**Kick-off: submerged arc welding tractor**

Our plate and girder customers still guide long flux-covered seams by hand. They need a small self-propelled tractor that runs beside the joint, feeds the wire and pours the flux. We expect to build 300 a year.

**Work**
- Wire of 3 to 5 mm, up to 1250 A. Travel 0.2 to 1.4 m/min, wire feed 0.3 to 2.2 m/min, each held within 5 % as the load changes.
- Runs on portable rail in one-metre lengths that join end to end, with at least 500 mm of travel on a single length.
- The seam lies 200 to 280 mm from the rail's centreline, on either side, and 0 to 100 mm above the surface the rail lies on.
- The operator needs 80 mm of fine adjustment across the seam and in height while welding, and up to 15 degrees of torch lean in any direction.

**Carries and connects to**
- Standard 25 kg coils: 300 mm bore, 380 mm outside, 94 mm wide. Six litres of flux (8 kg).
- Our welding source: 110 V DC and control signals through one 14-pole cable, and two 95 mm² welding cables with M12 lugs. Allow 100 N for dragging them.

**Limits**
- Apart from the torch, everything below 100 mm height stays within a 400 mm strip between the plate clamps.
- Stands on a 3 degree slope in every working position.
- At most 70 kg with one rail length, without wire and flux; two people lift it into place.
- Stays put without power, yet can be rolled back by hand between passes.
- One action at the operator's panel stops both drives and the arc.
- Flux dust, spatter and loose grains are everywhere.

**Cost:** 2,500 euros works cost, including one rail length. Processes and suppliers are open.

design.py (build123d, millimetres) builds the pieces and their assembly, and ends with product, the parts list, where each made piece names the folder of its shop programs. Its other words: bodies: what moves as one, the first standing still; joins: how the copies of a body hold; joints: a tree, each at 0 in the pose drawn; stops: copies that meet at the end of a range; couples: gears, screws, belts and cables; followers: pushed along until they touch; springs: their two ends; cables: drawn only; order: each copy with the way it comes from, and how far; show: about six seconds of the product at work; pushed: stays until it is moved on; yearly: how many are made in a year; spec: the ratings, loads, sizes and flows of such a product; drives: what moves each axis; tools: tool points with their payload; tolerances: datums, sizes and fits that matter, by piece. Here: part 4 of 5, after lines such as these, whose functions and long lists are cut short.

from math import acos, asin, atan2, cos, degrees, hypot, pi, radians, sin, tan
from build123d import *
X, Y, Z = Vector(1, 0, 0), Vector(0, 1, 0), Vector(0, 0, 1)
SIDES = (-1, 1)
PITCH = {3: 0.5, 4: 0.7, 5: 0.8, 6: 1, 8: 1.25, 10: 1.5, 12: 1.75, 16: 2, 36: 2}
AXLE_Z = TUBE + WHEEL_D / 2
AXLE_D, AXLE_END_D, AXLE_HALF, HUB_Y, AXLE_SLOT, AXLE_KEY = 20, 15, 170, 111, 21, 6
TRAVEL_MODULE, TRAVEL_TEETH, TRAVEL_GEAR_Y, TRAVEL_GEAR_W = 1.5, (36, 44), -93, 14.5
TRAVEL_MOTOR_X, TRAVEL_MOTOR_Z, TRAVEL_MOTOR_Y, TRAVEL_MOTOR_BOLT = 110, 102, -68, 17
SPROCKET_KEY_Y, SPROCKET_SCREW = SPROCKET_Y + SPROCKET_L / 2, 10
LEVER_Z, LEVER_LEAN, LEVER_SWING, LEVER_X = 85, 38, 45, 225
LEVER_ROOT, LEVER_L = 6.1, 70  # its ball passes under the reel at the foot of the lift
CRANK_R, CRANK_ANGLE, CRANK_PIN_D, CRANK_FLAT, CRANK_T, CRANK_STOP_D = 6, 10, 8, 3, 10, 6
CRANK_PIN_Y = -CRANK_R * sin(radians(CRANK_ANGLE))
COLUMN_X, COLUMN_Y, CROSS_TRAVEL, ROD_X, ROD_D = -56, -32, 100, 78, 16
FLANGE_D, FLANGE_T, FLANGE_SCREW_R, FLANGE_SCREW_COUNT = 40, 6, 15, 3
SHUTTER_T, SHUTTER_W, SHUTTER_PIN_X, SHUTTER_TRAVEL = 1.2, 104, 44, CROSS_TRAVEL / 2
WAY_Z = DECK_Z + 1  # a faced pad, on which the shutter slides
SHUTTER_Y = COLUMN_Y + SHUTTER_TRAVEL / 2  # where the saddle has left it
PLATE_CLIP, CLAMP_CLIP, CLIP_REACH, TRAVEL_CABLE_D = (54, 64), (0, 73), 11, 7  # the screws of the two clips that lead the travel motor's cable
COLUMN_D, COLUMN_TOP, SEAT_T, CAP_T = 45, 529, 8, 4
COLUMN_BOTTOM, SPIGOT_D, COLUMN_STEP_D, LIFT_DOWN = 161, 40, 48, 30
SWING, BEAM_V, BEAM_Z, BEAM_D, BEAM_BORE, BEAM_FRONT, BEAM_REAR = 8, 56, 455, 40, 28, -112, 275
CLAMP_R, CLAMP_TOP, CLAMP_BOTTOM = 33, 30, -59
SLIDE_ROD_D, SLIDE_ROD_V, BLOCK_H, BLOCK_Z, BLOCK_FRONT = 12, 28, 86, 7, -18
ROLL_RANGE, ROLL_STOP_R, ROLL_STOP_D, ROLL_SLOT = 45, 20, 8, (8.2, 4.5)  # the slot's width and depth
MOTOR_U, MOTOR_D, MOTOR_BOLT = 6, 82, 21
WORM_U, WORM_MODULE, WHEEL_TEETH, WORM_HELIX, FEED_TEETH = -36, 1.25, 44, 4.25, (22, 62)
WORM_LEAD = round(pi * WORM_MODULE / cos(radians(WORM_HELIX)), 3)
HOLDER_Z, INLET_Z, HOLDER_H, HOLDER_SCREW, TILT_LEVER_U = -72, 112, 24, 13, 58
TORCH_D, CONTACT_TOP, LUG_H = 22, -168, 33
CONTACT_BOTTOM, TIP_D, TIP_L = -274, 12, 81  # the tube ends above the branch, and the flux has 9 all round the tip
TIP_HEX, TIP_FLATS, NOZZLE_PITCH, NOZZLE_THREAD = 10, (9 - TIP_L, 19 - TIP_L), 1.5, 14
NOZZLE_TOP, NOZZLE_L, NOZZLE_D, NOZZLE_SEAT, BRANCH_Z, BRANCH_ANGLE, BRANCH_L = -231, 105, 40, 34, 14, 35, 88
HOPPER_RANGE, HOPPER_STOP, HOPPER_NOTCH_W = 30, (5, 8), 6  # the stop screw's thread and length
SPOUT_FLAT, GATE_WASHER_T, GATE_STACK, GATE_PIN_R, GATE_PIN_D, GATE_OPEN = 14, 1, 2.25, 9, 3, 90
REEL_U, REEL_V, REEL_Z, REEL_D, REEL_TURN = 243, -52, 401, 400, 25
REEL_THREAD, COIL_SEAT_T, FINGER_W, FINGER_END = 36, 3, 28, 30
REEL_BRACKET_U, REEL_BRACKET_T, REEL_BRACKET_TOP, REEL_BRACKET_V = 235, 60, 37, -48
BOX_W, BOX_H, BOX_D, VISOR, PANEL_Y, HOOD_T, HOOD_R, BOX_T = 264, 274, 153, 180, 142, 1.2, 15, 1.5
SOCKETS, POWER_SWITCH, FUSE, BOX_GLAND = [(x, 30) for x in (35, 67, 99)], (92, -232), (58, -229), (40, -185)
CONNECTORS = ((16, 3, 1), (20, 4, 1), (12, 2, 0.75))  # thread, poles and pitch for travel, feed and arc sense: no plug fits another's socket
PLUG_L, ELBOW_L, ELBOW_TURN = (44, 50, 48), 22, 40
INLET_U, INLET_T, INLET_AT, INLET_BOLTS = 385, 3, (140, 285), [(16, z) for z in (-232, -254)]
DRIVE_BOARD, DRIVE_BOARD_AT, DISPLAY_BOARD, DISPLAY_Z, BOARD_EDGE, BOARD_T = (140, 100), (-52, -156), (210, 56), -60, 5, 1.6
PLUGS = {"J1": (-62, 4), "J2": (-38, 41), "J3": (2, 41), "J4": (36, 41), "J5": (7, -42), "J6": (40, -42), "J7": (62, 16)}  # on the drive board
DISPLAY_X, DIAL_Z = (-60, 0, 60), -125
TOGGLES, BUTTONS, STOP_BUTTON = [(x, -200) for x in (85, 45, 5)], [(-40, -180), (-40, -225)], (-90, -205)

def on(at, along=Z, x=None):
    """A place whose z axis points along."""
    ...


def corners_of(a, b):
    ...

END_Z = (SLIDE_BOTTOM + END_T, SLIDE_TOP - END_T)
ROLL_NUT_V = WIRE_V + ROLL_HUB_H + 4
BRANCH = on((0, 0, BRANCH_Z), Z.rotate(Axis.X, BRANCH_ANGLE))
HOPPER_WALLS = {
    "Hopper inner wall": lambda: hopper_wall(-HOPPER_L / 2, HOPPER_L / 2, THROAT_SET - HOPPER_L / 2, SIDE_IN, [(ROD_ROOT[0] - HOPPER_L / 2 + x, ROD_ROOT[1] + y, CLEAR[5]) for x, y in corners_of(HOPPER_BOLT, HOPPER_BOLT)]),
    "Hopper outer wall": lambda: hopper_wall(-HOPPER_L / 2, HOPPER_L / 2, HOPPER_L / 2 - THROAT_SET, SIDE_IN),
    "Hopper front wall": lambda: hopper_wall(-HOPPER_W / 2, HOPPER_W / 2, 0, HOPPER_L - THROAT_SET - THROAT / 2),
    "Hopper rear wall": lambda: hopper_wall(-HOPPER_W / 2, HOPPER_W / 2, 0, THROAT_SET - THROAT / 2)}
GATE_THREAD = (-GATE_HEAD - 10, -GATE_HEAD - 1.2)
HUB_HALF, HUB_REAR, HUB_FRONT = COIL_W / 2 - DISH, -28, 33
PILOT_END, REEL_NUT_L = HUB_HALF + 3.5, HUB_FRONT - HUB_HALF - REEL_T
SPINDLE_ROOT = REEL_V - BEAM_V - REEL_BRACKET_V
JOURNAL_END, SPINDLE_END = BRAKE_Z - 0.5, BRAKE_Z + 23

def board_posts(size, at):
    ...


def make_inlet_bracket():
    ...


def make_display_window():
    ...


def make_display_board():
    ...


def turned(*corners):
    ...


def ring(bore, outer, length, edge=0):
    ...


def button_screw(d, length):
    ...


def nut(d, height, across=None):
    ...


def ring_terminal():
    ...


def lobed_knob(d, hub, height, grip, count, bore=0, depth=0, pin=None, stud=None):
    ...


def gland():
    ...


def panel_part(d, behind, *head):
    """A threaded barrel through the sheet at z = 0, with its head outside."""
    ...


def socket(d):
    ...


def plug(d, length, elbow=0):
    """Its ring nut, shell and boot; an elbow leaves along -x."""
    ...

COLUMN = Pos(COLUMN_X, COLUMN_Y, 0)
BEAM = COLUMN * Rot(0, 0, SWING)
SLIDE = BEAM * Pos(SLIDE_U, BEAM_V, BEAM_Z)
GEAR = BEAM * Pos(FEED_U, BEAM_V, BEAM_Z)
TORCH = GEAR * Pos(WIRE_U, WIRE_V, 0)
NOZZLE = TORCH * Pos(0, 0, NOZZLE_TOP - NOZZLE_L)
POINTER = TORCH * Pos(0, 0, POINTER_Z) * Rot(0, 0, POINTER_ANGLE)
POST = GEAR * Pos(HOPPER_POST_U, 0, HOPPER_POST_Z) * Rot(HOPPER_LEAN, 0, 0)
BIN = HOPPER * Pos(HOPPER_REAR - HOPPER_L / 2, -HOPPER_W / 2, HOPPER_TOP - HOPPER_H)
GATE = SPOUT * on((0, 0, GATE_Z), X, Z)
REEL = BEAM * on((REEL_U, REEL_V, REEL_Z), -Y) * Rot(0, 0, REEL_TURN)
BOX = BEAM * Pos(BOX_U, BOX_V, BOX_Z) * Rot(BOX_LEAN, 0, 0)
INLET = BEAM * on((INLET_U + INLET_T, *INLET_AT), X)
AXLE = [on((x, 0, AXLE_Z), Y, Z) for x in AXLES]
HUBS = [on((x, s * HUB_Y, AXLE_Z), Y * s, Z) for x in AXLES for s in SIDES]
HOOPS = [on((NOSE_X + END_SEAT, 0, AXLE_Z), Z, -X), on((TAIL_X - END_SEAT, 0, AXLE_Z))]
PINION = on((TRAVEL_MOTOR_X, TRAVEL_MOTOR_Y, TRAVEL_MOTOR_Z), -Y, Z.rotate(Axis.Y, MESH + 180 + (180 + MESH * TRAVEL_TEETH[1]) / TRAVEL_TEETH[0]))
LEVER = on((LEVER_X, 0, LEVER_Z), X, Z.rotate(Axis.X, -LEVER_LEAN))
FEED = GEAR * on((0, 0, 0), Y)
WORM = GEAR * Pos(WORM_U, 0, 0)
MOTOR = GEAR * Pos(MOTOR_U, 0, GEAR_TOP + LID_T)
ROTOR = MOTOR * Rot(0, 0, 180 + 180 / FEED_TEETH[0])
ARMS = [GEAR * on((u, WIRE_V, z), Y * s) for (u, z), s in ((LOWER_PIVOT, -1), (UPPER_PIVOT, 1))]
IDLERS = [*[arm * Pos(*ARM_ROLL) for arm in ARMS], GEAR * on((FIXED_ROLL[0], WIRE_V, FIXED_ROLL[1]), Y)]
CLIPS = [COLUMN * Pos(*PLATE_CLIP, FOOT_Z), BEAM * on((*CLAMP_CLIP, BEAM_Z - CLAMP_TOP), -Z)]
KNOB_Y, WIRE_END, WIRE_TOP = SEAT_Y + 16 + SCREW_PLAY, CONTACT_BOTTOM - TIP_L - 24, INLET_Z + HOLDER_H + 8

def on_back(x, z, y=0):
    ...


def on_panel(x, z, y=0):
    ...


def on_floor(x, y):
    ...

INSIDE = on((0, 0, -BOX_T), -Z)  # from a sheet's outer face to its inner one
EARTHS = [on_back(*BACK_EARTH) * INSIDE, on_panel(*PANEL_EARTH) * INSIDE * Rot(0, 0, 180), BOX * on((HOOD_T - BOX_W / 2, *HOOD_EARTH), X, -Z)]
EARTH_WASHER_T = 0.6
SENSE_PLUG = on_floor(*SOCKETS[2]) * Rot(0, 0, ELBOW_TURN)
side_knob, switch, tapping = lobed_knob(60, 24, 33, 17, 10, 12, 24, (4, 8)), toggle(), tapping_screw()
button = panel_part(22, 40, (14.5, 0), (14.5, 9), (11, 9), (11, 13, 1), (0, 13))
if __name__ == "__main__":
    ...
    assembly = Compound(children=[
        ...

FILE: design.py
        *[BOX * on((x, 10 + BOARD_T, z), Y) * button_screw(3, 6) for x, z in board_posts(DRIVE_BOARD, DRIVE_BOARD_AT)],  # Drive board screw
        *[BOX * on((x, PANEL_Y, z), -Y) * ring(3, 4.2, 12) for x, z in board_posts(DISPLAY_BOARD, (0, DISPLAY_Z))],  # Display standoff
        BOX * on((0, PANEL_Y - 12 - BOARD_T, DISPLAY_Z), Y, -X) * make_display_board(),  # Display board-1
        *[BOX * on((x, PANEL_Y - 12 - BOARD_T, z), -Y) * button_screw(3, 6) for x, z in board_posts(DISPLAY_BOARD, (0, DISPLAY_Z))],  # Display board screw
        on_panel(0, DISPLAY_Z) * INSIDE * make_display_window(),  # Display window-1
        *[on_panel(x, DIAL_Z, -BOX_T) * turned((0, -14), (12, -14), (12, 0), (5, 0), (5, 8), (3, 8), (3, 22), (0, 22)) for x in DISPLAY_X],  # Potentiometer
        *[on_panel(x, DIAL_Z) * nut(10, 2.5, 13) for x in DISPLAY_X],  # Potentiometer nut
        *[on_panel(x, DIAL_Z, 7) * lobed_knob(26, 28, 20, 17, 14, 6, 14) for x in DISPLAY_X],  # Dial
        *[at * switch for at in [*[on_panel(x, z, -BOX_T) for x, z in TOGGLES[:2]], on_back(*POWER_SWITCH, BOX_T)]],  # Toggle
        on_panel(*TOGGLES[2], -BOX_T) * switch,  # Inch toggle-1
        *[at * nut(12, 2.5, 15) for at in [*[on_panel(x, z) for x, z in TOGGLES], on_back(*POWER_SWITCH), on_back(*FUSE) * INSIDE]],  # Toggle nut
        on_panel(*BUTTONS[0]) * button,  # Start button-1
        on_panel(*BUTTONS[1]) * button,  # Stop button-1
        on_panel(*STOP_BUTTON) * panel_part(22, 45, (14.5, 0), (14.5, 10), (10, 10), (10, 18), (20, 18), (20, 28, 4), (0, 30)),  # Emergency stop-1
        *[on_panel(x, z) * INSIDE * nut(22, 5, 27) for x, z in (*BUTTONS, STOP_BUTTON)],  # Button nut
        *[at * Pos(0, 0, -t) * ring(0, 4, 12) for at, t in zip(EARTHS, (BOX_T, BOX_T, HOOD_T))],  # Earth stud
        *[at * ring(4.3, 8, EARTH_WASHER_T) for at in EARTHS],  # Earth washer
        *[at * Pos(0, 0, EARTH_WASHER_T) * ring_terminal() for at in EARTHS],  # Earth terminal
        *[at * Pos(0, 0, EARTH_WASHER_T + 0.8) * nut(4, 3.2) for at in EARTHS],  # Earth nut
        on_back(*FUSE) * panel_part(12, 32, (7.5, 0), (7.5, 3), (6, 3), (6, 10, 1), (0, 10)),  # Fuse holder-1
        on_back(*BOX_GLAND) * gland(),  # Box gland-1
        on_back(*BOX_GLAND) * INSIDE * nut(16, 4, 20),  # Gland nut-1
        on_floor(*SOCKETS[0]) * socket(CONNECTORS[0][0]),  # Socket-1
        on_floor(*SOCKETS[0]) * INSIDE * nut(CONNECTORS[0][0], 3, 19),  # Socket nut-1
        on_floor(*SOCKETS[0]) * plug(CONNECTORS[0][0], PLUG_L[0]),  # Plug-1
        on_floor(*SOCKETS[1]) * socket(CONNECTORS[1][0]),  # Feed socket-1
        on_floor(*SOCKETS[1]) * INSIDE * nut(CONNECTORS[1][0], 3, 23),  # Feed socket nut-1
        on_floor(*SOCKETS[1]) * plug(CONNECTORS[1][0], PLUG_L[1]),  # Feed plug-1
        on_floor(*SOCKETS[2]) * socket(CONNECTORS[2][0]),  # Sense socket-1
        on_floor(*SOCKETS[2]) * INSIDE * nut(CONNECTORS[2][0], 3, 15),  # Sense socket nut-1
        SENSE_PLUG * plug(CONNECTORS[2][0], PLUG_L[2], ELBOW_L),  # Sense plug-1
        BEAM * on((INLET_U + INLET_T, *INLET_AT), -X, Y) * make_inlet_bracket(),  # Inlet bracket-1
        *[on_back(x, z, -INLET_T) * button_screw(5, 12) for x, z in INLET_BOLTS],  # Inlet screw
        *[on_back(x, z) * INSIDE * nut(5, 4.7) for x, z in INLET_BOLTS],  # Inlet nut
        INLET * panel_part(36, 26, (27, 0), (27, 10, 2), (17, 12), (17, 24, 2), (0, 24)),  # Control socket-1

        INLET * on((0, 0, -INLET_T), -Z) * nut(36, 6, 42),  # Control socket nut-1
    ])


# ---------------------------------------------------------------- product

def n(name, *numbers):
    """Copies by name: n("Wheel", 1, 2) gives two of them, n("Wheel") the first."""
    return [f"{name}-{k}" for k in numbers or (1,)]


def every(name, count):
    return n(name, *range(1, count + 1))


def one(*names):
    return [f"{name}-1" for name in names]


def point(frame, *at):
    return [round(v, 3) for v in (frame * Pos(*at)).position]


def way(frame, along):
    return [round(v, 5) for v in (frame * Pos(along)).position - frame.position]


WORLD = Pos()
ORANGE, BLACK = "#f8500a paint", "black paint"
STEEL, SHEET, C45, FREE, ALU, CAST = "mild steel S235", "steel DC01", "steel C45", "free-cutting steel 11SMnPb30", "aluminium 6061-T6", "aluminium A356"
ACETAL, LAMINATE, BRONZE, SPRING = "acetal (POM)", "phenolic laminate", "phosphor bronze", "spring steel"


def thread(male, d, start, end, pitch=None):
    ends = [[0, 0, z] if isinstance(z, (int, float)) else list(z) for z in (start, end)]
    return {"male": male, "d": d, "pitch": pitch or PITCH[d], "from": ends[0], "to": ends[1]}


def made(material, finish, *names, **more):
    return {name: {"folder": name.lower().replace(" ", "_"), "material": material, "finish": finish, **more} for name in names}


def bought(what, *names, **more):
    return {name: {"bought": what, **more} for name in names}


def unit(what, name, finish, grams, *threads, **more):
    return {name: {"bought": what, "finish": finish, "grams": grams, **({"threads": list(threads)} if threads else {}), **more}}


def connector(socket_name, plug_name, outlet, d, poles, pitch):
    rating = f"GX{d}, {poles} poles 250 V 5 A"
    return {**unit(f"keyed panel socket {rating}", socket_name, "chrome", d - 4, thread(True, d, 0, -10, pitch), thread(True, d, 2, 8, pitch)),
            **unit(f"panel nut M{d}x{pitch}", f"{socket_name} nut", "chrome", 2, thread(False, d, 0, 3, pitch)),
            **unit(f"keyed cable plug {rating}, with {outlet}", plug_name, "dark grey plastic", d + 4, thread(False, d, 2.5, 8, pitch))}


TRAVEL_MOTOR = "PMDC gear motor 110 V 0.4 A 3000 rpm, 570:1, self-locking"
FEED_MOTOR = "PMDC motor 110 V 1 A 90 W 2500 rpm"
CROSS_SCREW, HEAD_SCREW = "self-locking lead screw Tr16x4 with bronze flange nut, ends machined", "self-locking lead screw Tr12x3 with bronze nut, ends machined"
PIECES = {
    **made(STEEL, BLACK, "Rail bar", "Front tie", "Rear tie", "Mid tie", "Rail ridge", "Rail fork", "Rail tab"),
    **made(STEEL, "zinc steel", "Rail stud", "Box arm", "Box doubler", "Brake washer"),
    **made(CAST, ORANGE, "Housing"),
    **made(CAST, "grey aluminium", "Flux nozzle", threads=[thread(False, NOZZLE_SEAT, NOZZLE_L, NOZZLE_L - NOZZLE_THREAD, NOZZLE_PITCH)]),
    **made(SHEET, ORANGE, "Bottom cover", "Slot shutter", "Sieve", "Hopper plate", *HOPPER_WALLS),
    **made(SHEET, "#fb6e08 paint", "Box hood"),
    **made(SHEET, BLACK, "Box back", "Box panel"),
    **made(SHEET, "zinc steel", "Inlet bracket"),
    **made(SHEET, "#a8905c paint", "Reel flange"),
    **made(STEEL, "#a8905c paint", "Coil seat"),
    **made(STEEL, ORANGE, "Slide plate", "Column foot", "Flux spout"),
    **made(STEEL, "chrome", "Column washer", "Hoop collar", "Cable bar"),
    **made("structural steel S355", "chrome", "Hoop"),
    **made(STEEL, "blackened steel", "Beam"),
    **made(C45, "steel", "Drive gear", "Drive pinion", "Dog sleeve", "Guide rod", "Slide rod", "Worm", "Feed gear", "Feed pinion"),
    **made(C45, "steel", "Axle", threads=[thread(True, 12, s * AXLE_HALF, s * (AXLE_HALF - 16)) for s in SIDES]),
    **made(C45, "steel", "Feed shaft", threads=[thread(True, 10, ROLL_NUT_V + 13, ROLL_NUT_V - 2)]),
    **made(C45, "chrome", "Column"),
    **made("tool steel O1", "blackened steel", "Feed roll", "Idler roll"),
    **made(FREE, "steel", "Clutch crank", "Swivel disc", "Pivot stud", "Roll stud", "Screw post"),
    **made(FREE, "chrome", "Lower seat", "Upper seat", "Guide post"),
    **made(FREE, "blackened steel", "Rod cap"),
    **made(FREE, "chrome", "Lever hub", threads=[thread(False, 8, (15, 0, 0), (6, 0, 0))]),
    **made("alloy steel 42CrMo4", "chrome", "Clutch lever", threads=[thread(True, 8, 0, 12), thread(True, 8, LEVER_L, LEVER_L - 14)]),
    **made(FREE, "blackened steel", "Guide tube", threads=[thread(True, 16, -16, -4), thread(True, 16, HOLDER_Z - CONTACT_TOP + HOLDER_H, HOLDER_Z - CONTACT_TOP + 4)]),
    **made(FREE, "zinc steel", "Reel spindle", threads=[thread(True, 16, SPINDLE_ROOT - 20, SPINDLE_ROOT - 4), thread(True, 12, SPINDLE_END, JOURNAL_END + 4)]),
    **made(FREE, "zinc steel", "Pointer"),
    **made(FREE, "zinc steel", "Gate spindle", threads=[thread(True, 5, *GATE_THREAD)]),
    **made("stainless steel 304", "stainless steel", "Gate disc"),
    **made(BRONZE, "bronze", "Gear bush", "Clutch bush"),
    **made(SPRING, "steel", "Clutch spring", "Pressure spring"),
    **made(SPRING, "zinc steel", "Column spring"),
    **made(ALU, "aluminium", "Wheel", "Motor hanger", "Saddle", "Gearbox cover", "Roll bracket", "Roll arm", "Pointer clamp"),
    **made(ALU, "#9a9a9a paint", "Gearbox", "Gearbox lid"),
    **made(ALU, BLACK, "Cross clamp", "Pressure plate", "Slide back", "Slide end", "Slide block", "Head mount", "Post collar", "Hopper post", "Hopper rod"),
    **made(ALU, BLACK, "Pressure knob", threads=[thread(False, 8, 0, 20)]),
    **made(ALU, BLACK, "Reel bracket", threads=[thread(False, 16, *[(REEL_U - REEL_BRACKET_U, REEL_BRACKET_V + v, REEL_Z - BEAM_Z) for v in (0, 24)])]),
    **made(ALU, "aluminium", "Tube holder", threads=[thread(False, 16, 0, HOLDER_H)]),
    **made("brass C360", "brass", "Reel nut", threads=[thread(False, REEL_THREAD, REEL_NUT_L, 2)]),
    **made("copper", "copper", "Current clamp", "Flux cup"),
    **made("copper", "copper", "Contact tube", threads=[thread(False, 16, 0, 19), thread(False, 16, CONTACT_TOP - CONTACT_BOTTOM, CONTACT_TOP - CONTACT_BOTTOM - 19)]),
    **made("copper", "copper", "Contact tip", threads=[thread(True, 16, 15, 4)]),
    **made(ACETAL, "black plastic", "Screw bush", "Insulating washer", "Guide tip"),
    **made(ACETAL, "black plastic", "Inlet bush", threads=[thread(True, 16, -20, -4)]),
    **made(ACETAL, "black plastic", "Reel hub", threads=[thread(True, REEL_THREAD, HUB_FRONT, PILOT_END + 3)]),
    **made(LAMINATE, "#2a1c14 plastic", "Insulating ring", "Roll hub", "Pointer bush"),
    **made(LAMINATE, "#2a1c14 plastic", "Torch insulator", threads=[thread(True, NOZZLE_SEAT, 1 - NOZZLE_THREAD, -3, NOZZLE_PITCH)]),
    **made("rubber NR", "black rubber", "Tyre"),
    **made("rubber EPDM", "black rubber", "Flux sleeve", "Hose cuff"),
    **made("acrylic", "#a01818 plastic", "Display window"),
    **made("FR4", "green", "Drive board", "Display board"),

    # Screws without a lock nut are set with thread locker, except those that are undone to adjust
    **bought("sealed ball bearing 6203-2RS", "Axle bearing inner", "Axle bearing outer", material="bearing steel 100Cr6", finish="steel"),
    **bought("BEARING 6003", "Shaft bearing inner", "Shaft bearing outer"),
    **bought("ball bearing 6000 C3", "Worm bearing inner", "Worm bearing outer", material="bearing steel 100Cr6", finish="steel"),
    **bought("sealed ball bearing 6000-2RS", "Roll bearing inner", "Roll bearing outer", material="bearing steel 100Cr6", finish="steel"),
    **bought("ISO7380 M3x5", "Gate screw"),
    **bought("ISO7380 M3x6", "Drive board screw", "Display board screw"),
    **bought("ISO7380 M4x8", "Cable clip screw"),
    **bought("ISO7380 M4x12", "Flange screw", finish="zinc steel"),
    **bought("ISO7380 M5x8", "Hopper stop"),
    **bought("ISO7380 M5x10", "Bottom screw"),
    **bought("ISO7380 M5x12", "Inlet screw", "Hopper screw"),
    **bought("ISO7380 M6x16", "Rod screw", finish="zinc steel"),
    **bought("ISO7380 M6x20", "Reel screw", finish="zinc steel"),
    **bought("ISO7380 M6x20", "Hanger screw", finish="blackened steel"),
    **bought("ISO4762 M4x20", "Ring screw"),
    **bought("ISO4762 M5x16", "Cross nut screw"),
    **bought("ISO4762 M5x20", "Lid screw"),
    **bought("ISO4762 M6x20", "Mount screw"),
    **bought("ISO4762 M6x25", "Swivel screw"),
    **bought("ISO4762 M6x40", "Block screw"),
    **bought("ISO4762 M8x20", "Foot bolt", "Box arm screw", finish="zinc steel"),
    **bought("ISO4762 M8x25", "Beam screw", finish="blackened steel"),
    **bought("ISO4762 M8x55", "Reel bracket screw", finish="blackened steel"),
    **bought("ISO4762 M12x25", "Column screw"),
    **bought("ISO10642 M4x14", "Gearbox cover screw"),
    **bought("ISO10642 M5x20", "Travel motor screw", "Feed motor screw", "Holder screw"),
    **bought("ISO10642 M6x20", "Hopper post screw"),
    **bought("ISO10642 M6x25", "Slide end screw", finish="blackened steel"),
    **bought("ISO10642 M8x25", "Plate screw"),
    **bought("ISO4017 M6x16", "Box bolt"),
    **bought("ISO4017 M8x45", "Sense bolt"),
    **bought("ISO4017 M12x60", "Lug bolt"),
    **bought("ISO4026 M4x8", "Insulator screw"),
    **bought("ISO4026 M5x8", "Head nut screw"),
    **bought("ISO4026 M6x6", "Sprocket screw"),
    **bought("ISO4026 M6x8", "Pointer clamp screw"),
    **bought("ISO4026 M6x10", "Post screw"),
    **bought("ISO4026 M6x20", "Reel pin"),
    **bought("ISO4026 M8x10", "Collar screw"),
    **bought("TAPPING 4.2x9.5", "Hood screw", "Floor screw", finish="blackened steel"),
    **bought("ISO4032 M4", "Earth nut"),
    **bought("ISO4032 M5", "Inlet nut"),
    **bought("ISO4032 M6", "Box nut"),
    **bought("ISO4032 M8", "Sense nut"),
    **bought("ISO4032 M12", "Lug nut"),
    **bought("ISO4035 M10", "Hoop nut"),
    **bought("ISO7040 M5", "Gate nut"),
    **bought("ISO7040 M10", "Roll nut"),
    **bought("ISO7040 M12", "Wheel nut", "Brake nut"),
    **bought("ROD M8x110", "Tension rod"),
    **bought("ISO7089 M8", "Foot washer", finish="blackened steel"),
    **bought("ISO7089 M12", "Wheel washer", "Lug washer"),
    **bought("DIN6799 8", "Stud clip"),
    **bought("circlip DIN 471 10x1", "Worm clip", material=SPRING, finish="blackened steel", flexible=True),
    **bought("circlip DIN 471 20x1.2", "Gear clip", material=SPRING, finish="blackened steel", flexible=True),
    **{name: {"bought": f"slotted spring pin ISO 8752 {size}", "material": SPRING, "finish": "blackened steel"}
       for name, size in (("Shutter pin", "3x8"), ("Feed pinion pin", "3x16"), ("Handwheel pin", "3x18"), ("Drive pin", "3x18"), ("Pinion pin", "4x24"), ("Side knob pin", "4x24"),
                          ("Lever pin", "4x28"), ("Disc pin", "8x36"))},
    **bought("hardened dowel pin ISO 8734 6x16", "Crank stop", material="bearing steel 100Cr6", finish="steel"),
    **bought("ISO2338 3x8", "Gate stop"),
    **bought("ISO2338 4x16", "Lid dowel"),
    **bought("ISO2338 4x40", "Gate lever"),
    **bought("ISO2338 8x12", "Crank pin"),
    **bought("ISO2338 8x16", "Roll stop"),
    **bought("hardened and ground parallel pin 10 h6 x 24", "Roll pin", material="bearing steel 100Cr6", finish="steel"),
    **bought("ISO2338 10x40", "Stop pin"),
    **bought("STANDOFF M3x10", "Drive standoff"),
    **bought("STANDOFF M3x12", "Display standoff"),
    **bought("STUD M4x12", "Earth stud"),
    **bought("serrated lock washer DIN 6798 A4.3", "Earth washer", material=SPRING, finish="zinc steel"),
    **bought("P-clip DIN 3016 for a 7 mm cable", "Cable clip", material="steel", finish="zinc steel"),
    **bought("crimp ring terminal M4, 1.5 mm2", "Earth terminal", material="copper", finish="zinc steel"),
    **bought("GLAND M16", "Carriage gland", "Box gland"),
    **bought("parallel key DIN 6885 5x5x25", "Wheel key", material="steel", finish="steel"),
    **bought("parallel key DIN 6885 6x6x14", "Sprocket key", material="steel", finish="steel"),
    **bought("parallel key DIN 6885 6x6x32", "Sliding key", material="steel", finish="steel"),
    **bought("parallel key DIN 6885 8x7x56", "Beam key", material="steel", finish="steel"),
    **bought("parallel key DIN 6885 5x5x20", "Worm wheel key", material="steel", finish="steel"),
    **bought("parallel key DIN 6885 5x5x16", "Roll key", material="steel", finish="steel"),
    **bought("parallel key DIN 6885 3x3x12", "Feed gear key", material="steel", finish="steel"),
    **bought("shim washer DIN 988 17x22x2", "Shaft shim", material="steel", finish="steel"),
    **bought("shim washer DIN 988 15x22x1.5", "Roll thrust washer", material="steel", finish="steel"),
    **bought("shim washer DIN 988 10x14x1", "Roll shim", material="steel", finish="steel"),
    **bought("heavy washer DIN 7349 M10", "Roll washer", material="steel", finish="zinc steel"),
    **unit("stack of 5 disc springs DIN 2093 B25, 8 high when free, 300 N as fitted", "Brake spring", "blackened steel", 13, material="spring steel"),
    **unit("stack of 4 disc springs DIN 2093 B10, 2.8 high when free, 135 N as fitted", "Gate spring", "blackened steel", 1, material="spring steel"),
    **unit("fibre friction washer 6.2x12x1", "Gate washer", "#5a3a22 plastic", 0.2),
    **unit("fibre friction washer 20x30x2", "Friction washer", "#5a3a22 plastic", 1),
    **unit("flanged sintered bronze bush 16x20x20, flange 24x2", "Saddle bush", "bronze", 17, material="sintered bronze"),
    **unit("throated worm wheel CuSn12, module 1.25, 44 teeth, for a single right-hand worm, bore 17 with keyway", "Worm wheel", "bronze", 275, material=BRONZE),
    **unit("radial lip seal 17x28x7 NBR", "Lip seal", "black rubber", 6, material="rubber NBR"),
    **unit("sealing cap 26x4 NBR", "Sealing cap", "black rubber", 5, material="rubber NBR"),
    **unit("sprocket ISO 606 05B-1, 18 teeth, bore 20 with keyway", "Sprocket", "blackened steel", 63, thread(False, 6, (-15, 0, SPROCKET_SCREW), (-AXLE_D / 2, 0, SPROCKET_SCREW)), material="steel"),
    **unit("roller chain ISO 606 05B-1, 104 links with connecting link", "Chain", "blackened steel", 150, material="steel"),
    **unit(TRAVEL_MOTOR, "Travel motor", "black paint", 1900, *[thread(False, 5, (x, y, 0), (x, y, -12)) for x, y in corners_of(TRAVEL_MOTOR_BOLT, TRAVEL_MOTOR_BOLT)]),
    **unit(TRAVEL_MOTOR, "Travel motor shaft", "steel", 60),
    **unit(FEED_MOTOR, "Feed motor flange", "#b4b4b4 paint", 280, *[thread(False, 5, (x, y, 0), (x, y, 12)) for x, y in corners_of(MOTOR_BOLT, MOTOR_BOLT)]),
    **unit(FEED_MOTOR, "Feed motor stator", "black paint", 1300),
    **unit(FEED_MOTOR, "Feed motor cap", "#cfcfcf paint", 250),
    **unit(FEED_MOTOR, "Feed motor brush cap", "black plastic", 4),
    **unit(FEED_MOTOR, "Feed motor grommet", "black rubber", 2),
    **unit(FEED_MOTOR, "Feed motor rotor", "steel", 900),
    **unit(CROSS_SCREW, "Cross screw", "steel", 340),
    **unit(CROSS_SCREW, "Cross nut", "bronze", 105),
    **unit(HEAD_SCREW, "Head screw", "steel", 150),
    **unit(HEAD_SCREW, "Head nut", "bronze", 35),
    **unit("lobed knob 60, bore 12, phenolic", "Side knob", "black plastic", 70),
    **unit("lobed handwheel 63, bore 8, phenolic", "Handwheel", "black plastic", 60),
    **unit("ball knob DIN 319 22 M8", "Ball knob", "black plastic", 8, thread(False, 8, 0, 12)),
    **unit("star knob screw 40 M8x30", "Hopper knob", "black plastic", 38, thread(True, 8, 0, -30)),
    **unit("star knob screw 32 M8x40", "Straightener screw", "black plastic", 32, thread(True, 8, 0, -40)),
    **unit("star knob screw 20 M5x12", "Pointer screw", "black plastic", 7, thread(True, 5, 0, -12)),
    **{name: unit(f"adjustable clamping lever M{d}x25", name, "black paint", grams, thread(True, d, 0, -25))[name]
       for name, d, grams in (("Column lever", 10, 120), ("Swivel lever", 6, 40), ("Tilt lever", 6, 40))},
    **unit("lifting eye bolt DIN 580 M12", "Lifting eye", "zinc steel", 170, thread(True, 12, 0, -20.5), material="steel"),
    **unit("worm-drive hose clip 20-32", "Hose clip", "stainless steel", 15),
    **unit("coil of copper-coated welding wire 4 mm, 25 kg, 300 bore", "Wire coil", "copper", 25000, prop=True),
    **unit("copper-coated welding wire 4 mm", "Electrode wire", "copper", 52, material="steel"),
    **unit("panel potentiometer 4k7 2 W", "Potentiometer", "steel", 25, thread(True, 10, 0, 8, 0.75)),
    **unit("panel nut M10x0.75", "Potentiometer nut", "steel", 1, thread(False, 10, 0, 2.5, 0.75)),
    **unit("control knob 28, bore 6", "Dial", "black plastic", 9),
    **unit("toggle switch 250 V 15 A", "Toggle", "steel", 28, thread(True, 12, 0, 11, 0.75)),
    **unit("toggle switch 250 V 15 A, momentary both ways", "Inch toggle", "steel", 28, thread(True, 12, 0, 11, 0.75)),
    **unit("panel nut M12x0.75", "Toggle nut", "steel", 1, thread(False, 12, 0, 2.5, 0.75)),
    **unit("push button 22 mm 250 V 5 A, green", "Start button", "#20b040 plastic", 35, thread(True, 22, 0, -12, 1)),
    **unit("push button 22 mm 250 V 5 A, red", "Stop button", "#d02020 plastic", 35, thread(True, 22, 0, -12, 1)),
    **unit("latching emergency stop button 22 mm 250 V 10 A, two NC contacts", "Emergency stop", "#d02020 plastic", 60, thread(True, 22, 0, -12, 1)),
    **unit("panel nut M22x1", "Button nut", "black plastic", 3, thread(False, 22, 0, 5, 1)),
    **unit("panel fuse holder 5x20 with 3.15 A fuse", "Fuse holder", "black plastic", 8, thread(True, 12, 0, -10, 0.75)),
    **unit("gland lock nut M16x1.5", "Gland nut", "black plastic", 2, thread(False, 16, 0, 4, 1.5)),
    **connector("Socket", "Plug", "boot", *CONNECTORS[0]),
    **connector("Feed socket", "Feed plug", "boot", *CONNECTORS[1]),
    **connector("Sense socket", "Sense plug", "elbow", *CONNECTORS[2]),
    **unit("keyed control cable socket, 14 poles 250 V 10 A, with back shell and dust cap", "Control socket", "black plastic", 90, thread(True, 36, 0, -14, 1.5)),
    **unit("panel nut M36x1.5", "Control socket nut", "black plastic", 8, thread(False, 36, 0, 6, 1.5)),
}


def axle_parts(k):
    pair = (2 * k - 1, 2 * k)
    return [*[c for name in ("Axle bearing inner", "Wheel", "Tyre", "Wheel key", "Wheel washer", "Wheel nut") for c in n(name, *pair)],
            *[c for name in ("Axle", "Sprocket", "Sprocket key", "Sprocket screw") for c in n(name, k)]]


def all_of(counts, *singles):
    return [c for name, count in counts.items() for c in every(name, count)] + one(*singles)


SOCKET_NAMES, PLUG_NAMES = ("Socket", "Feed socket", "Sense socket"), ("Plug", "Feed plug", "Sense plug")
SOCKET_NUTS = [f"{name} nut" for name in SOCKET_NAMES]
BODIES = {
    "rail": one("Rail bar"),
    "carriage": all_of({"Bottom screw": 4, "Hoop": 2, "Hoop collar": 4, "Hoop nut": 4, "Axle bearing outer": 4, "Hanger screw": 4, "Travel motor screw": 4, "Guide rod": 2, "Rod cap": 4,
                        "Rod screw": 4, "Screw bush": 2, "Flange screw": 6 * FLANGE_SCREW_COUNT, "Shutter pin": 2}, "Housing", "Bottom cover", "Carriage gland", "Chain", "Motor hanger", "Travel motor", "Clutch bush", "Crank stop", "Cable bar"),
    "front axle": axle_parts(1),
    "rear axle": axle_parts(2) + one("Sliding key", "Clutch spring", "Gear clip"),
    "drive gear": one("Drive gear", "Gear bush"),
    "dog sleeve": one("Dog sleeve"),
    "travel rotor": one("Travel motor shaft", "Drive pinion", "Pinion pin"),
    "clutch lever": one("Clutch crank", "Crank pin", "Lever hub", "Lever pin", "Clutch lever", "Ball knob"),
    "cross screw": all_of({"Side knob": 2, "Side knob pin": 2}, "Cross screw"),
    "shutter": one("Slot shutter"),
    "column": all_of({"Saddle bush": 4, "Cross nut screw": 2, "Plate screw": 4, "Foot washer": 4, "Foot bolt": 4, "Column washer": 2},
                     "Saddle", "Cross nut", "Slide plate", "Column foot", "Column", "Column screw", "Lifting eye", "Lower seat", "Column spring", "Cable clip", "Cable clip screw"),
    "beam": all_of({"Reel bracket screw": 2, "Friction washer": 2, "Box arm screw": 2, "Box bolt": 3, "Box nut": 3, "Hood screw": 10, "Floor screw": 2, "Drive standoff": 4, "Drive board screw": 4,
                    "Display standoff": 4, "Display board screw": 4, "Potentiometer": 3, "Potentiometer nut": 3, "Dial": 3, "Toggle": 3, "Toggle nut": 5, "Button nut": 3, "Beam screw": 2,
                    "Inlet screw": 2, "Inlet nut": 2, "Earth stud": 3, "Earth washer": 3, "Earth terminal": 3, "Earth nut": 3}, *SOCKET_NAMES, *SOCKET_NUTS, *PLUG_NAMES, "Inch toggle",
                   "Upper seat", "Cross clamp", "Column lever", "Beam key", "Beam", "Swivel disc", "Disc pin", "Post collar", "Collar screw", "Post screw", "Guide post", "Guide tip", "Reel bracket", "Reel spindle",
                   "Brake washer", "Brake spring", "Brake nut", "Box arm", "Box doubler", "Box back", "Box panel", "Box hood", "Drive board", "Display board", "Display window", "Start button", "Stop button",
                   "Emergency stop", "Fuse holder", "Box gland", "Gland nut", "Inlet bracket", "Control socket", "Control socket nut") + n("Cable clip", 2) + n("Cable clip screw", 2),
    "reel": all_of({"Reel flange": 2, "Reel screw": 4}, "Reel hub", "Coil seat", "Reel pin", "Reel nut", "Wire coil"),
    "slide frame": all_of({"Slide end": 2, "Slide end screw": 4, "Slide rod": 2}, "Pressure plate", "Swivel screw", "Swivel lever", "Slide back", "Roll stop"),
    "head screw": one("Head screw", "Handwheel", "Handwheel pin"),
    "head": all_of({"Block screw": 4, "Mount screw": 4, "Shaft bearing outer": 2, "Gearbox cover screw": 4, "Worm bearing outer": 2, "Lid screw": 4, "Lid dowel": 2, "Feed motor screw": 4, "Ring screw": 4,
                    "Hopper post screw": 2, "Feed motor brush cap": 2},
                   "Slide block", "Head nut", "Head nut screw", "Head mount", "Gearbox", "Gearbox cover", "Lip seal", "Sealing cap", "Gearbox lid", "Feed motor flange", "Feed motor stator", "Feed motor cap",
                   "Feed motor grommet", "Insulating washer", "Insulating ring", "Hopper post", "Hopper knob", "Hopper stop"),
    "hopper": all_of({"Hopper screw": 4}, "Hopper rod", "Hopper plate", *HOPPER_WALLS, "Sieve", "Flux spout", "Gate stop", "Hose cuff", "Hose clip"),
    "feed rotor": one("Feed motor rotor", "Feed pinion", "Feed pinion pin"),
    "worm": all_of({"Worm bearing inner": 2, "Worm clip": 2}, "Worm", "Feed gear", "Feed gear key"),
    "feed shaft": all_of({"Shaft bearing inner": 2, "Roll hub": 2}, "Feed shaft", "Worm wheel", "Worm wheel key", "Shaft shim", "Roll thrust washer", "Feed roll", "Roll key", "Drive pin", "Roll washer", "Roll nut"),
    # The straightener's arm, which the wire holds against its screw, the pointer and the nozzle stand as they are set
    "torch": all_of({"Lug washer": 2, "Pivot stud": 2, "Stud clip": 3, "Tube holder": 2, "Holder screw": 4, "Screw post": 2},
                    "Current clamp", "Roll bracket", "Tilt lever", "Roll stud", "Stop pin", "Straightener screw", "Tension rod", "Pressure spring", "Pressure knob", "Inlet bush", "Guide tube", "Contact tube",
                    "Contact tip", "Sense bolt", "Sense nut", "Lug bolt", "Lug nut", "Torch insulator", "Insulator screw", "Flux nozzle", "Flux cup", "Flux sleeve", "Pointer bush", "Pointer clamp", "Pointer clamp screw", "Pointer", "Pointer screw")
    + n("Roll arm", 2) + n("Roll pin", 2) + n("Roll shim", 3, 4) + n("Roll bearing inner", 2, 3),
    "pressure arm": one("Roll arm", "Roll pin", "Roll bearing inner") + n("Roll shim", 1, 2),
    **{name: n("Idler roll", k) + n("Roll bearing outer", k) for k, name in enumerate(("pressure roll", "straightening roll", "guide roll"), 1)},
    "wire": one("Electrode wire"),
    "flux gate": all_of({"Gate washer": 2}, "Gate spindle", "Gate disc", "Gate screw", "Gate lever", "Gate spring", "Gate nut"),
}


def joined(how, *pairs):
    """Joins of pairs (a, b), where each is a copy or a list of copies; lists are paired in order."""
    out = []
    for a, b in pairs:
        a, b = (c if isinstance(c, list) else [c] for c in (a, b))
        out += [[a[k % len(a)], b[k % len(b)], how] for k in range(max(len(a), len(b)))]
    return out


WALLS = one(*HOPPER_WALLS)
JOINS = [
    # The rail is MAG welded in a jig, the hopper TIG welded along its corners, and the hoops' collars on their outer faces.
    *joined("weld", *[(bar, [*one("Front tie", "Rear tie"), *every("Mid tie", 2)]) for bar in every("Rail bar", 2)], (every("Rail ridge", 2), every("Rail bar", 2)),
            (one("Rail fork", "Rail tab"), "Front tie-1"), (["Rail tab-2", "Rail stud-1"], "Rear tie-1"), (WALLS[0], WALLS[2:]), (WALLS[1], WALLS[2:]), (WALLS, "Flux spout-1"),
            (n("Hoop collar", 1, 2), "Hoop-1"), (n("Hoop collar", 3, 4) + one("Cable bar"), "Hoop-2")),
    # The tyres are bonded to their wheels, the window to the panel.
    *joined("glue", (every("Tyre", 4), every("Wheel", 4)), ("Display window-1", "Box panel-1")),
    *joined("press", (n("Axle bearing inner", 1, 2), "Axle-1"), (n("Axle bearing inner", 3, 4), "Axle-2"), ("Gear bush-1", "Drive gear-1"),
            (one("Clutch bush", "Crank stop") + every("Shutter pin", 2), "Housing-1"), ("Crank pin-1", "Clutch crank-1"), ("Lever pin-1", "Lever hub-1"), ("Pinion pin-1", "Drive pinion-1"), (every("Side knob pin", 2), "Cross screw-1"),
            (every("Saddle bush", 4), "Saddle-1"), ("Column-1", "Column foot-1"), ("Disc pin-1", "Beam-1"), ("Handwheel pin-1", "Head screw-1"),
            ("Roll stop-1", "Slide back-1"), ("Gate stop-1", "Flux spout-1"), (every("Shaft bearing inner", 2), "Feed shaft-1"), ("Lip seal-1", "Gearbox cover-1"),
            (one("Sealing cap") + every("Lid dowel", 2), "Gearbox-1"), (every("Worm bearing inner", 2), "Worm-1"), ("Feed pinion pin-1", "Feed pinion-1"),
            ("Drive pin-1", every("Roll hub", 2)), (every("Pivot stud", 2) + every("Screw post", 2) + one("Roll stud", "Stop pin"), "Roll bracket-1"), (every("Roll pin", 2), every("Roll arm", 2)),
            (every("Roll bearing outer", 3), every("Idler roll", 3)), ("Pointer bush-1", "Guide tube-1"), (one("Flux cup", "Flux sleeve"), "Flux nozzle-1"),
            ("Gate lever-1", "Gate spindle-1"), ("Hose cuff-1", "Flux spout-1"), ("Guide tip-1", "Guide post-1"), (every("Earth stud", 3), one("Box back", "Box panel", "Box hood")), (every("Drive standoff", 4), "Box back-1"),
            (every("Display standoff", 4), "Box panel-1"), (every("Dial", 3), every("Potentiometer", 3))),
    *joined("clamp", (one("Cross clamp", "Reel bracket"), "Beam-1"), ("Current clamp-1", "Contact tube-1"), ("Hose clip-1", "Hose cuff-1")),
    *joined("rests", ("Sieve-1", WALLS[2:])),
]


def joint(name, kind, parent, child, frame, along, span=None, **more):
    return {"name": name, "type": kind, "on": parent, "moves": child, "at": point(frame, 0, 0, 0), "axis": way(frame, along), **({"range": span} if span else {}), **more}


LIFT_UP = COLUMN_TOP - BEAM_Z - CLAMP_TOP
CROSS_RANGE = [s * CROSS_TRAVEL / 2 - COLUMN_Y for s in SIDES]
SHUTTER_RANGE = [s * (SHUTTER_TRAVEL + 1) / 2 - SHUTTER_Y for s in SIDES]
HEAD_RANGE = [end - BLOCK_Z - s * BLOCK_H / 2 for end, s in zip(END_Z, SIDES)]
JOINTS = [
    joint("travel", "slide", "rail", "carriage", Pos(0, 0, AXLE_Z), X, [-300, 300], lifts_off=True),
    joint("rear axle", "hinge", "carriage", "rear axle", AXLE[1], Z),
    joint("front axle", "hinge", "carriage", "front axle", AXLE[0], Z),
    joint("drive gear", "hinge", "carriage", "drive gear", AXLE[1], Z),
    joint("travel rotor", "hinge", "carriage", "travel rotor", PINION, -Z),
    joint("clutch", "hinge", "carriage", "clutch lever", LEVER, Z, [0, LEVER_SWING]),
    joint("dog sleeve", "slide", "rear axle", "dog sleeve", AXLE[1], Z, [0, round(CRANK_R * sin(radians(LEVER_SWING - CRANK_ANGLE)) - CRANK_PIN_Y, 3)]),
    joint("cross screw", "hinge", "carriage", "cross screw", Pos(COLUMN_X, 0, AXLE_Z), Y, [-v * 90 for v in CROSS_RANGE[::-1]]),
    joint("column slide", "slide", "carriage", "column", COLUMN * Pos(0, 0, AXLE_Z), Y, CROSS_RANGE),
    joint("shutter", "slide", "carriage", "shutter", Pos(COLUMN_X, SHUTTER_Y, WAY_Z), Y, SHUTTER_RANGE),
    joint("beam", "turn-slide", "column", "beam", BEAM * Pos(0, 0, BEAM_Z), Z, {"slide": [-LIFT_DOWN, LIFT_UP], "turn": [-90 - SWING, 90 - SWING]}, holds_by=one("Cross clamp", "Column")),
    joint("reel", "hinge", "beam", "reel", REEL, Z, holds_by=one("Friction washer", "Reel hub")),
    joint("head roll", "hinge", "beam", "slide frame", SLIDE, X, [-ROLL_RANGE, ROLL_RANGE], holds_by=one("Pressure plate", "Swivel disc")),
    joint("head screw", "hinge", "slide frame", "head screw", SLIDE, Z, [-v * 120 for v in HEAD_RANGE[::-1]], holds_by=one("Head screw", "Head nut")),
    joint("head slide", "slide", "slide frame", "head", SLIDE, Z, HEAD_RANGE),
    joint("wire feed", "hinge", "head", "feed shaft", FEED, -Z),
    joint("worm", "hinge", "head", "worm", WORM, Z),
    joint("feed rotor", "hinge", "head", "feed rotor", MOTOR, Z),
    joint("torch tilt", "hinge", "head", "torch", FEED, Z, [-45, 45], holds_by=one("Roll bracket", "Insulating ring"), after={"beam.slide": LIFT_UP}),
    # The hopper is turned two thirds as far as the torch is tilted: then the hose stays 30 deep in its sleeve, and falls 36 degrees or more
    joint("hopper swivel", "hinge", "head", "hopper", POST, Y, [-HOPPER_RANGE, HOPPER_RANGE], holds_by=one("Hopper post", "Hopper rod")),
    # The arm lifts for 5 mm wire; with 3 mm wire it falls as far the other way
    joint("pressure arm", "hinge", "torch", "pressure arm", ARMS[0], Z, [0, 1.4]),
    *[joint(name, "hinge", parent, name, at, Z) for name, parent, at in zip(("pressure roll", "straightening roll", "guide roll"), ("pressure arm", "torch", "torch"), IDLERS)],
    joint("wire", "slide", "torch", "wire", TORCH, -Z, [WIRE_END - WIRE_TOP + 10, 30], comes_out=True),
    joint("flux gate", "hinge", "hopper", "flux gate", GATE, Z, [0, GATE_OPEN], holds_by=["Gate washer-2", "Flux spout-1"]),
]

COUPLES = [
    {"follows": "rear axle", "drive": "travel", "between": ["Rail bar-1", "Tyre-3"], "friction": True},
    {"follows": "front axle", "drive": "rear axle", "between": n("Sprocket", 1, 2), "belt": "Chain-1"},
    {"follows": "drive gear", "drive": "rear axle", "ratio": 1, "between": one("Drive gear", "Dog sleeve")},
    {"follows": "travel rotor", "drive": "drive gear", "ratio": -TRAVEL_TEETH[1] / TRAVEL_TEETH[0], "between": one("Drive pinion", "Drive gear")},
    {"follows": "column slide", "drive": "cross screw", "ratio": -4 / 360, "between": one("Cross nut", "Cross screw"), "unit": True},
    {"follows": "head slide", "drive": "head screw", "ratio": -3 / 360, "between": one("Head nut", "Head screw"), "unit": True},
    {"follows": "worm", "drive": "wire feed", "ratio": WHEEL_TEETH, "between": one("Worm", "Worm wheel")},
    {"follows": "feed rotor", "drive": "worm", "ratio": -FEED_TEETH[1] / FEED_TEETH[0], "between": one("Feed pinion", "Feed gear")},
    {"follows": "wire", "drive": "wire feed", "between": one("Electrode wire", "Feed roll"), "friction": True},
]


def listed(copies):
    return copies if isinstance(copies, list) else [copies if copies[0] == "@" or copies[-1].isdigit() else f"{copies}-1"]


def put(copies, frame, along, travel, **more):
    """One step; along is the way it comes from, in the frame."""
    return [{"put": listed(copies), "from": way(frame, along), "travel": travel, **more}]


def led(copies, frame, *moves):
    """One step along a path, from its place outward."""
    return [{"put": copies, "path": [way(frame, move) for move in moves]}]


def group(name, first, *steps):
    return [{"group": name, "steps": [{"put": listed(first)}, *[s for some in steps for s in some]]}]


def in_turn(*steps):
    return [s for some in steps for s in some]


def earthed(k):
    """The serrated washer bites into a spot that is kept free of paint."""
    return in_turn(*[put(f"Earth {name}-{k}", EARTHS[k - 1], Z, 20) for name in ("washer", "terminal", "nut")])


W = WORLD
ORDER = in_turn(
    [{"put": ["Rail bar-1"]}],
    put(one("Front tie", "Rear tie") + every("Mid tie", 2), W, Y, 40), put("Rail bar-2", W, Y, 40), put(every("Rail ridge", 2), W, Z, 20),
    put(one("Rail fork", "Rail stud") + every("Rail tab", 2), W, Z, 20),

    *[group(f"hoop {k}", f"Hoop-{k}", put(n("Hoop collar", 2 * k - 1, 2 * k), at, -X, 30), put("Cable bar", at, -Z, 20) if k == 2 else []) for k, at in enumerate(HOOPS, 1)],
    group("crank", "Clutch crank", put("Crank pin", W, -X, 12)),
    group("saddle", "Saddle", put(n("Saddle bush", 1, 3), W, -Y, 25), put(n("Saddle bush", 2, 4), W, Y, 25), put("Cross nut", W, -Y, 35), put(every("Cross nut screw", 2), W, -Y, 20)),
    group("gearmotor", "Motor hanger", put(one("Travel motor", "Travel motor shaft"), W, Y, 180), put(every("Travel motor screw", 4), W, -Y, 25), put("Drive pinion", W, -Y, 30), put("Pinion pin", PINION, X, 30)),
    group("drive gear", "Drive gear", put("Gear bush", W, -Y, 55)),
    group("axle 1", "Axle-1", put("Sprocket key-1", W, Z, 10), put("Sprocket-1", W, Y, 95), put("Sprocket screw-1", W, -Z, 15)),
    group("axle 2", "Axle-2", put("@drive gear", W, -Y, 140), put("Gear clip", W, -Y, 85), put("Sliding key", W, Z, 10), put("Dog sleeve", W, Y, 215), put("Clutch spring", W, Y, 165),
          put("Sprocket key-2", W, Z, 10), put("Sprocket-2", W, Y, 95), put("Sprocket screw-2", W, -Z, 15)),
    *[group(f"wheel {k}", f"Wheel-{k}", put(f"Tyre-{k}", at, Z, 40)) for k, at in enumerate(HUBS, 1)],
    group("carriage", "Housing",
          put("Crank stop", W, X, 22), put("Clutch bush", W, X, 20), led(["@crank"], W, X * -45, Z * -80), put("Lever hub", W, X, 30), put("Lever pin", LEVER, Y, 35), put("Clutch lever", LEVER, X, 15), put("Ball knob", LEVER, X, 15),
          *[put(f"@hoop {k}", at, X, 40) + led(n("Hoop nut", 2 * k - 1, 2 * k), at, X * -10, Z * -60) for k, at in enumerate(HOOPS, 1)],
          put("Carriage gland", W, Y, 15), put("@saddle", W, -Z, 110),
          put(every("Guide rod", 2) + one("Cross screw"), W, -Y, 310),
          *[put(n("Rod cap", k, k + 2) + n("Screw bush", k), W, Y * s, 60) + put(n("Rod screw", k, k + 2) + n("Flange screw", *[FLANGE_SCREW_COUNT * (k + i) - j for i in (0, 2, 4) for j in range(FLANGE_SCREW_COUNT)]), W, Y * s, 20)
            + put(f"Side knob-{k}", W, Y * s, 30) + put(f"Side knob pin-{k}", W, -Z, 60) for k, s in enumerate(SIDES, 1)],
          put(["@axle 1"], W, -Z, 70), put(["@axle 2"], W, -Z, 80),
          *[put(n("Axle bearing inner", k) + n("Axle bearing outer", k), at, Z, 80) + put(f"Wheel key-{k}", W, Z, 10) + put(f"@wheel {k}", at, Z, 65) + put(f"Wheel washer-{k}", at, Z, 25)
            + put(f"Wheel nut-{k}", at, Z, 25) for k, at in enumerate(HUBS, 1)],
          [{"put": ["Chain-1"], "in_place": "opened"}], led(["@gearmotor"], W, X * -9, Z * -125), put(every("Hanger screw", 4), W, Z, 25),
          put("Bottom cover", W, -Z, 30), put(every("Bottom screw", 4), W, -Z, 15), put(every("Shutter pin", 2), W, Z, 12), put("Slot shutter", W, Z, 10),
          put("Slide plate", W, Z, 50), put(every("Plate screw", 4), W, Z, 30), put("Cable clip", W, Z, 15), put("Cable clip screw", W, Z, 12)),
    put("@carriage", W, Z, 40),
    group("column", "Column foot", put("Column", W, Z, 50), put("Column washer-1", W, -Z, 25), put("Column screw", W, -Z, 45)),
    put("@column", W, Z, 50), put(every("Foot washer", 4), W, Z, 20), put(every("Foot bolt", 4), W, Z, 25),
    group("cross clamp", "Cross clamp", put("Cable clip-2", W, -Z, 15), put("Cable clip screw-2", W, -Z, 12)),
    put("Lower seat", W, Z, 330), put("Column spring", W, Z, 320), put("Upper seat", W, Z, 150), put("@cross clamp", W, Z, 140), put("Column lever", BEAM, Y, 30),
    put("Column washer-2", W, Z, 10), put("Lifting eye", W, Z, 25),

    group("feed shaft", "Feed shaft", put("Worm wheel key", GEAR, X, 10), put("Worm wheel", GEAR, -Y, 45), put("Shaft shim", GEAR, -Y, 15), put(one("Shaft bearing inner", "Shaft bearing outer"), GEAR, -Y, 15),
          put(n("Shaft bearing inner", 2) + n("Shaft bearing outer", 2), GEAR, Y, 85)),
    group("gearbox cover", "Gearbox cover", put("Lip seal", GEAR, Y, 10)),
    group("feed motor", all_of({"Feed motor brush cap": 2}, "Feed motor flange", "Feed motor stator", "Feed motor cap", "Feed motor grommet", "Feed motor rotor"),
          put("Feed pinion", W, -Z, 30), put("Feed pinion pin", ROTOR, X, 20)),
    group("motor", "Gearbox lid", put("@feed motor", W, Z, 40), put(every("Feed motor screw", 4), W, -Z, 25),
          put("Hopper post", W, Z, 20), put(every("Hopper post screw", 2), W, -Z, 25)),
    *[group(f"roll {k}", f"Idler roll-{k}", put(n("Roll bearing inner", k) + n("Roll bearing outer", k), at, Z, 12)) for k, at in enumerate(IDLERS, 1)],
    *[group(f"arm {k}", f"Roll arm-{k}", put(f"@roll {k}", at, Y, 45), put(n("Roll shim", 2 * k - 1, 2 * k), at, Y, 35), put(f"Roll pin-{k}", at, Z, 30)) for k, at in enumerate(ARMS, 1)],
    group("roll bracket", "Roll bracket", put(every("Pivot stud", 2) + every("Screw post", 2) + one("Roll stud", "Stop pin"), GEAR, Y, 20), put(every("Tube holder", 2), GEAR, Y, 50), put(every("Holder screw", 4), GEAR, -Y, 25),
          put("Inlet bush", W, Z, 25), put("Guide tube", W, -Z, 30), put("Tilt lever", W, Z, 30)),
    group("feed roll", "Feed roll", put("Roll hub-1", GEAR, -Y, 15), put("Drive pin", GEAR, Y, 25), put("Roll hub-2", GEAR, Y, 15)),
    group("slide back", "Slide back", put("Roll stop", GEAR, X, 20)),
    group("nozzle", "Flux nozzle", put("Torch insulator", W, Z, 18), put("Flux cup", W, -Z, 15), put("Flux sleeve", NOZZLE * BRANCH, Z, 25)),
    group("slide block", "Slide block", put("Head nut", W, -Z, 25), put("Head nut screw", GEAR, -X, 10)),
    group("head", "Gearbox",
          put("@feed shaft", GEAR, Y, 80), put("@gearbox cover", GEAR, Y, 85), put(every("Gearbox cover screw", 4), GEAR, Y, 20),
          put("Worm", W, Z, 125, lead=WORM_LEAD, at=point(WORM, 0, 0, 0)), put(one("Worm bearing inner", "Worm bearing outer"), W, -Z, 25), put(n("Worm bearing inner", 2) + n("Worm bearing outer", 2), W, Z, 35),
          put("Worm clip-1", W, -Z, 15), put("Sealing cap", W, -Z, 10), led(one("Feed gear key"), GEAR, X * 5, Z * 25), put("Feed gear", W, Z, 25), put("Worm clip-2", W, Z, 10),
          put(every("Lid dowel", 2), W, Z, 15), put("@motor", W, Z, 35), put(every("Lid screw", 4), W, Z, 25),
          put("Head mount", GEAR, X, 20), put(every("Mount screw", 4), GEAR, X, 50),
          put("Insulating washer", GEAR, Y, 60), put("@roll bracket", GEAR, Y, 60), put("Insulating ring", GEAR, Y, 60), put(every("Ring screw", 4), GEAR, Y, 30),
          put("Roll thrust washer", GEAR, Y, 45), put("Roll key", GEAR, X, 10), put("@feed roll", GEAR, Y, 40), put("Roll washer", GEAR, Y, 20), put("Roll nut", GEAR, Y, 20),
          put(["@arm 1"], GEAR, Y, 35), put(["@arm 2"], GEAR, Y, 35), put(["@roll 3"], GEAR, Y, 25), put(every("Stud clip", 3), GEAR, -X, 15),
          put("Straightener screw", W, Z, 35), put("Tension rod", W, -Z, 85), put("Pressure spring", W, -Z, 70), put("Pressure knob", W, -Z, 35),
          put("Pointer bush", W, -Z, 70), put("Pointer clamp", W, -Z, 70), put("Pointer clamp screw", POINTER, -X, 15), put("Contact tube", W, -Z, 25),
          put("Current clamp", W, -Z, 115), put("Sense bolt", GEAR, Y, 55), put(one("Sense nut", "Lug washer"), GEAR, -Y, 25), put("Lug bolt", GEAR, -Y, 65),
          put("Lug washer-2", GEAR, Y, 30), put("Lug nut", GEAR, Y, 30),
          put("@nozzle", W, -Z, 85), put("Insulator screw", GEAR, -X, 12), put("Contact tip", W, -Z, 105),
          put("Pointer", W, -Z, 95), put("Pointer screw", POINTER, X, 15),
          put("@slide block", GEAR, X, 20), put(every("Block screw", 4), GEAR, X, 45),
          put(every("Slide rod", 2) + one("Head screw"), W, -Z, 190), put("Slide end-1", W, -Z, 20), put("Slide end-2", W, Z, 45), put("@slide back", GEAR, X, 20),
          put(every("Slide end screw", 4), GEAR, X, 30), put("Handwheel", W, Z, 30), put("Handwheel pin", GEAR, X, 25)),
    group("beam", "Beam", put("Swivel disc", BEAM, -X, 40), put("Disc pin", BEAM, Y, 45), put("Pressure plate", BEAM, X, 400),
          put("@head", BEAM, -X, 30), put(one("Swivel screw", "Swivel lever"), BEAM, X, 28), put("Post collar", BEAM, X, 360), put("Collar screw", W, -Z, 15), put("Beam key", W, Z, 10)),
    put("@beam", BEAM, -X, 340), put(every("Beam screw", 2), W, Z, 30), put("Guide post", W, Z, 35), put("Post screw", BEAM, Y, 15), put("Guide tip", W, Z, 25),

    group("hopper", WALLS[0], put(WALLS[2], BIN, -X, 30), put(WALLS[3], BIN, X, 30), put(WALLS[1], BIN, -Y, 30), put("Flux spout", BIN, -Z, 20), put("Gate stop", GATE, Z, 10),
          put("Hopper rod", BIN, Y, 20), led(one("Hopper plate"), BIN, Y * -5, Z * 215), led(every("Hopper screw", 4), BIN, Y * -16, Z * 175)),
    group("gate", "Gate spindle", put("Gate lever", GATE, Y, 20), put("Gate washer-2", GATE, -Z, 45)),
    put("@hopper", BIN, -Y, 70), put("Hopper stop", POST, Z, 15), put("Hopper knob", POST, Z, 35), put("@gate", GATE, Z, 45),
    put("Gate washer-1", GATE, -Z, 15), put("Gate spring", GATE, -Z, 15), put("Gate nut", GATE, -Z, 12), put("Gate disc", BIN, -Z, 45), put("Gate screw", BIN, -Z, 45),
    put("Hose cuff", BIN, -Z, 30), put("Hose clip", BIN, -Z, 30), put("Sieve", BIN, Z, 80),

    group("panel", "Box panel", put(every("Display standoff", 4) + n("Earth stud", 2), BOX, Y, 15), earthed(2),
          put("Display window", BOX, -Y, 30), put("Display board", BOX, -Y, 30), put(every("Display board screw", 4), BOX, -Y, 20),
          put(every("Potentiometer", 3) + every("Toggle", 2) + one("Inch toggle"), BOX, -Y, 55), put(every("Potentiometer nut", 3) + every("Toggle nut", 3), BOX, Y, 30), put(every("Dial", 3), BOX, Y, 20),
          put(one("Start button", "Stop button", "Emergency stop"), BOX, Y, 50), put(every("Button nut", 3), BOX, -Y, 50)),
    group("hood", "Box hood", put("Earth stud-3", BOX, -X, 15), earthed(3)),
    group("box", "Box back", put(every("Drive standoff", 4) + one("Earth stud"), BOX, -Y, 15), earthed(1),
          put("Box arm", BOX, -Y, 20), put(every("Box bolt", 3), BOX, -Y, 20), put("Box doubler", BOX, Y, 30), put(every("Box nut", 3), BOX, Y, 30),
          put("Inlet bracket", BOX, -Y, 30), led(every("Inlet screw", 2), BOX, Y * -14, X * -70), put(every("Inlet nut", 2), BOX, Y, 30), put("Control socket", BEAM, X, 30),
          put("Control socket nut", BEAM, -X, 50), put("Toggle-3", BOX, Y, 55), put(one("Fuse holder", "Box gland"), BOX, -Y, 40),
          put("Toggle nut-4", BOX, -Y, 30), put(["Toggle nut-5", "Gland nut-1"], BOX, Y, 40), put(one(*SOCKET_NAMES), BOX, -Z, 15), put(one(*SOCKET_NUTS), BOX, Z, 15),
          put("Drive board", BOX, Y, 30), put(every("Drive board screw", 4), BOX, Y, 20), put("@panel", BOX, Y, 60), put(every("Floor screw", 2), BOX, -Z, 12), put("@hood", BOX, Z, 290),
          put(n("Hood screw", 1, 2, 3, 4), BOX, -X, 12), put(n("Hood screw", 5, 6, 7, 8), BOX, X, 12), put(n("Hood screw", 9, 10), BOX, Z, 12)),
    put("Reel bracket", BEAM, X, 80), put(every("Reel bracket screw", 2), W, Z, 60), put("@box", BOX, Z, 120), put(every("Box arm screw", 2), W, Z, 22), put(one(*PLUG_NAMES), BOX, -Z, 15),

    group("reel", "Reel hub", put("Reel pin", REEL, Z, 20), put("Coil seat", REEL, -Z, 70), put("Reel flange-1", REEL, -Z, 20), put(every("Reel screw", 4), REEL, -Z, 25)),
    put("Reel spindle", REEL, Z, 25), put("Friction washer-1", REEL, Z, 100), put("@reel", REEL, Z, 120), put("Friction washer-2", REEL, Z, 45), put("Brake washer", REEL, Z, 40),
    put("Brake spring", REEL, Z, 40), put("Brake nut", REEL, Z, 20), put("Wire coil", REEL, Z, 120), put("Reel flange-2", REEL, Z, 60), put("Reel nut", REEL, Z, 55),
    put("Electrode wire", W, Z, 600),
)


def cable(d, finish, *stations):
    """Through (body, frame, x, y, z); it leaves and arrives straight, and runs smoothly between."""
    points = [Vector(point(frame, *at)) for _, frame, *at in stations]
    steps = [(b - a).normalized() for a, b in zip(points, points[1:])]
    ways = [(a + b).normalized() for a, b in zip(steps[:1] + steps, steps + steps[-1:])]
    return {"d": d, "finish": finish, "through": [[station[0], list(at), [round(v, 3) for v in along]] for station, at, along in zip(stations, points, ways)]}


def along(body, frame, *points):
    return [(body, frame, *at) for at in points]


def from_plug(k):
    return along("beam", on_floor(*SOCKETS[k]), (0, 0, PLUG_L[k]), (0, 0, PLUG_L[k] + 12))


def through_clip(body, k, *places):
    return along(body, CLIPS[k], *[(x, CLIP_REACH, TRAVEL_CABLE_D / 2 + 0.8) for x in places])


def from_board(plug, dx=0, dy=0):
    x, z = DRIVE_BOARD_AT[0] + PLUGS[plug][0] + dx, DRIVE_BOARD_AT[1] - PLUGS[plug][1] - dy
    return along("beam", BOX, (x, 24 if plug < "J5" else 20, z), (x, 44, z))


# Place on the panel and depth behind it, in the order in which the common return loops through them
CONTROLS = [*[((x, DIAL_Z), 15.5) for x in DISPLAY_X], *[(at, 25.5) for at in TOGGLES], *[(at, 40) for at in BUTTONS]]
SIGNALS = [*[(k, 0) for k in range(len(CONTROLS))], (5, 5)]  # control and side of each pin of J5: the inch toggle has two


def to_control(k, side=0):
    (x, z), depth = CONTROLS[k]
    return along("beam", BOX, (x + side, PANEL_Y - depth - 22, z), (x + side, PANEL_Y - depth, z))
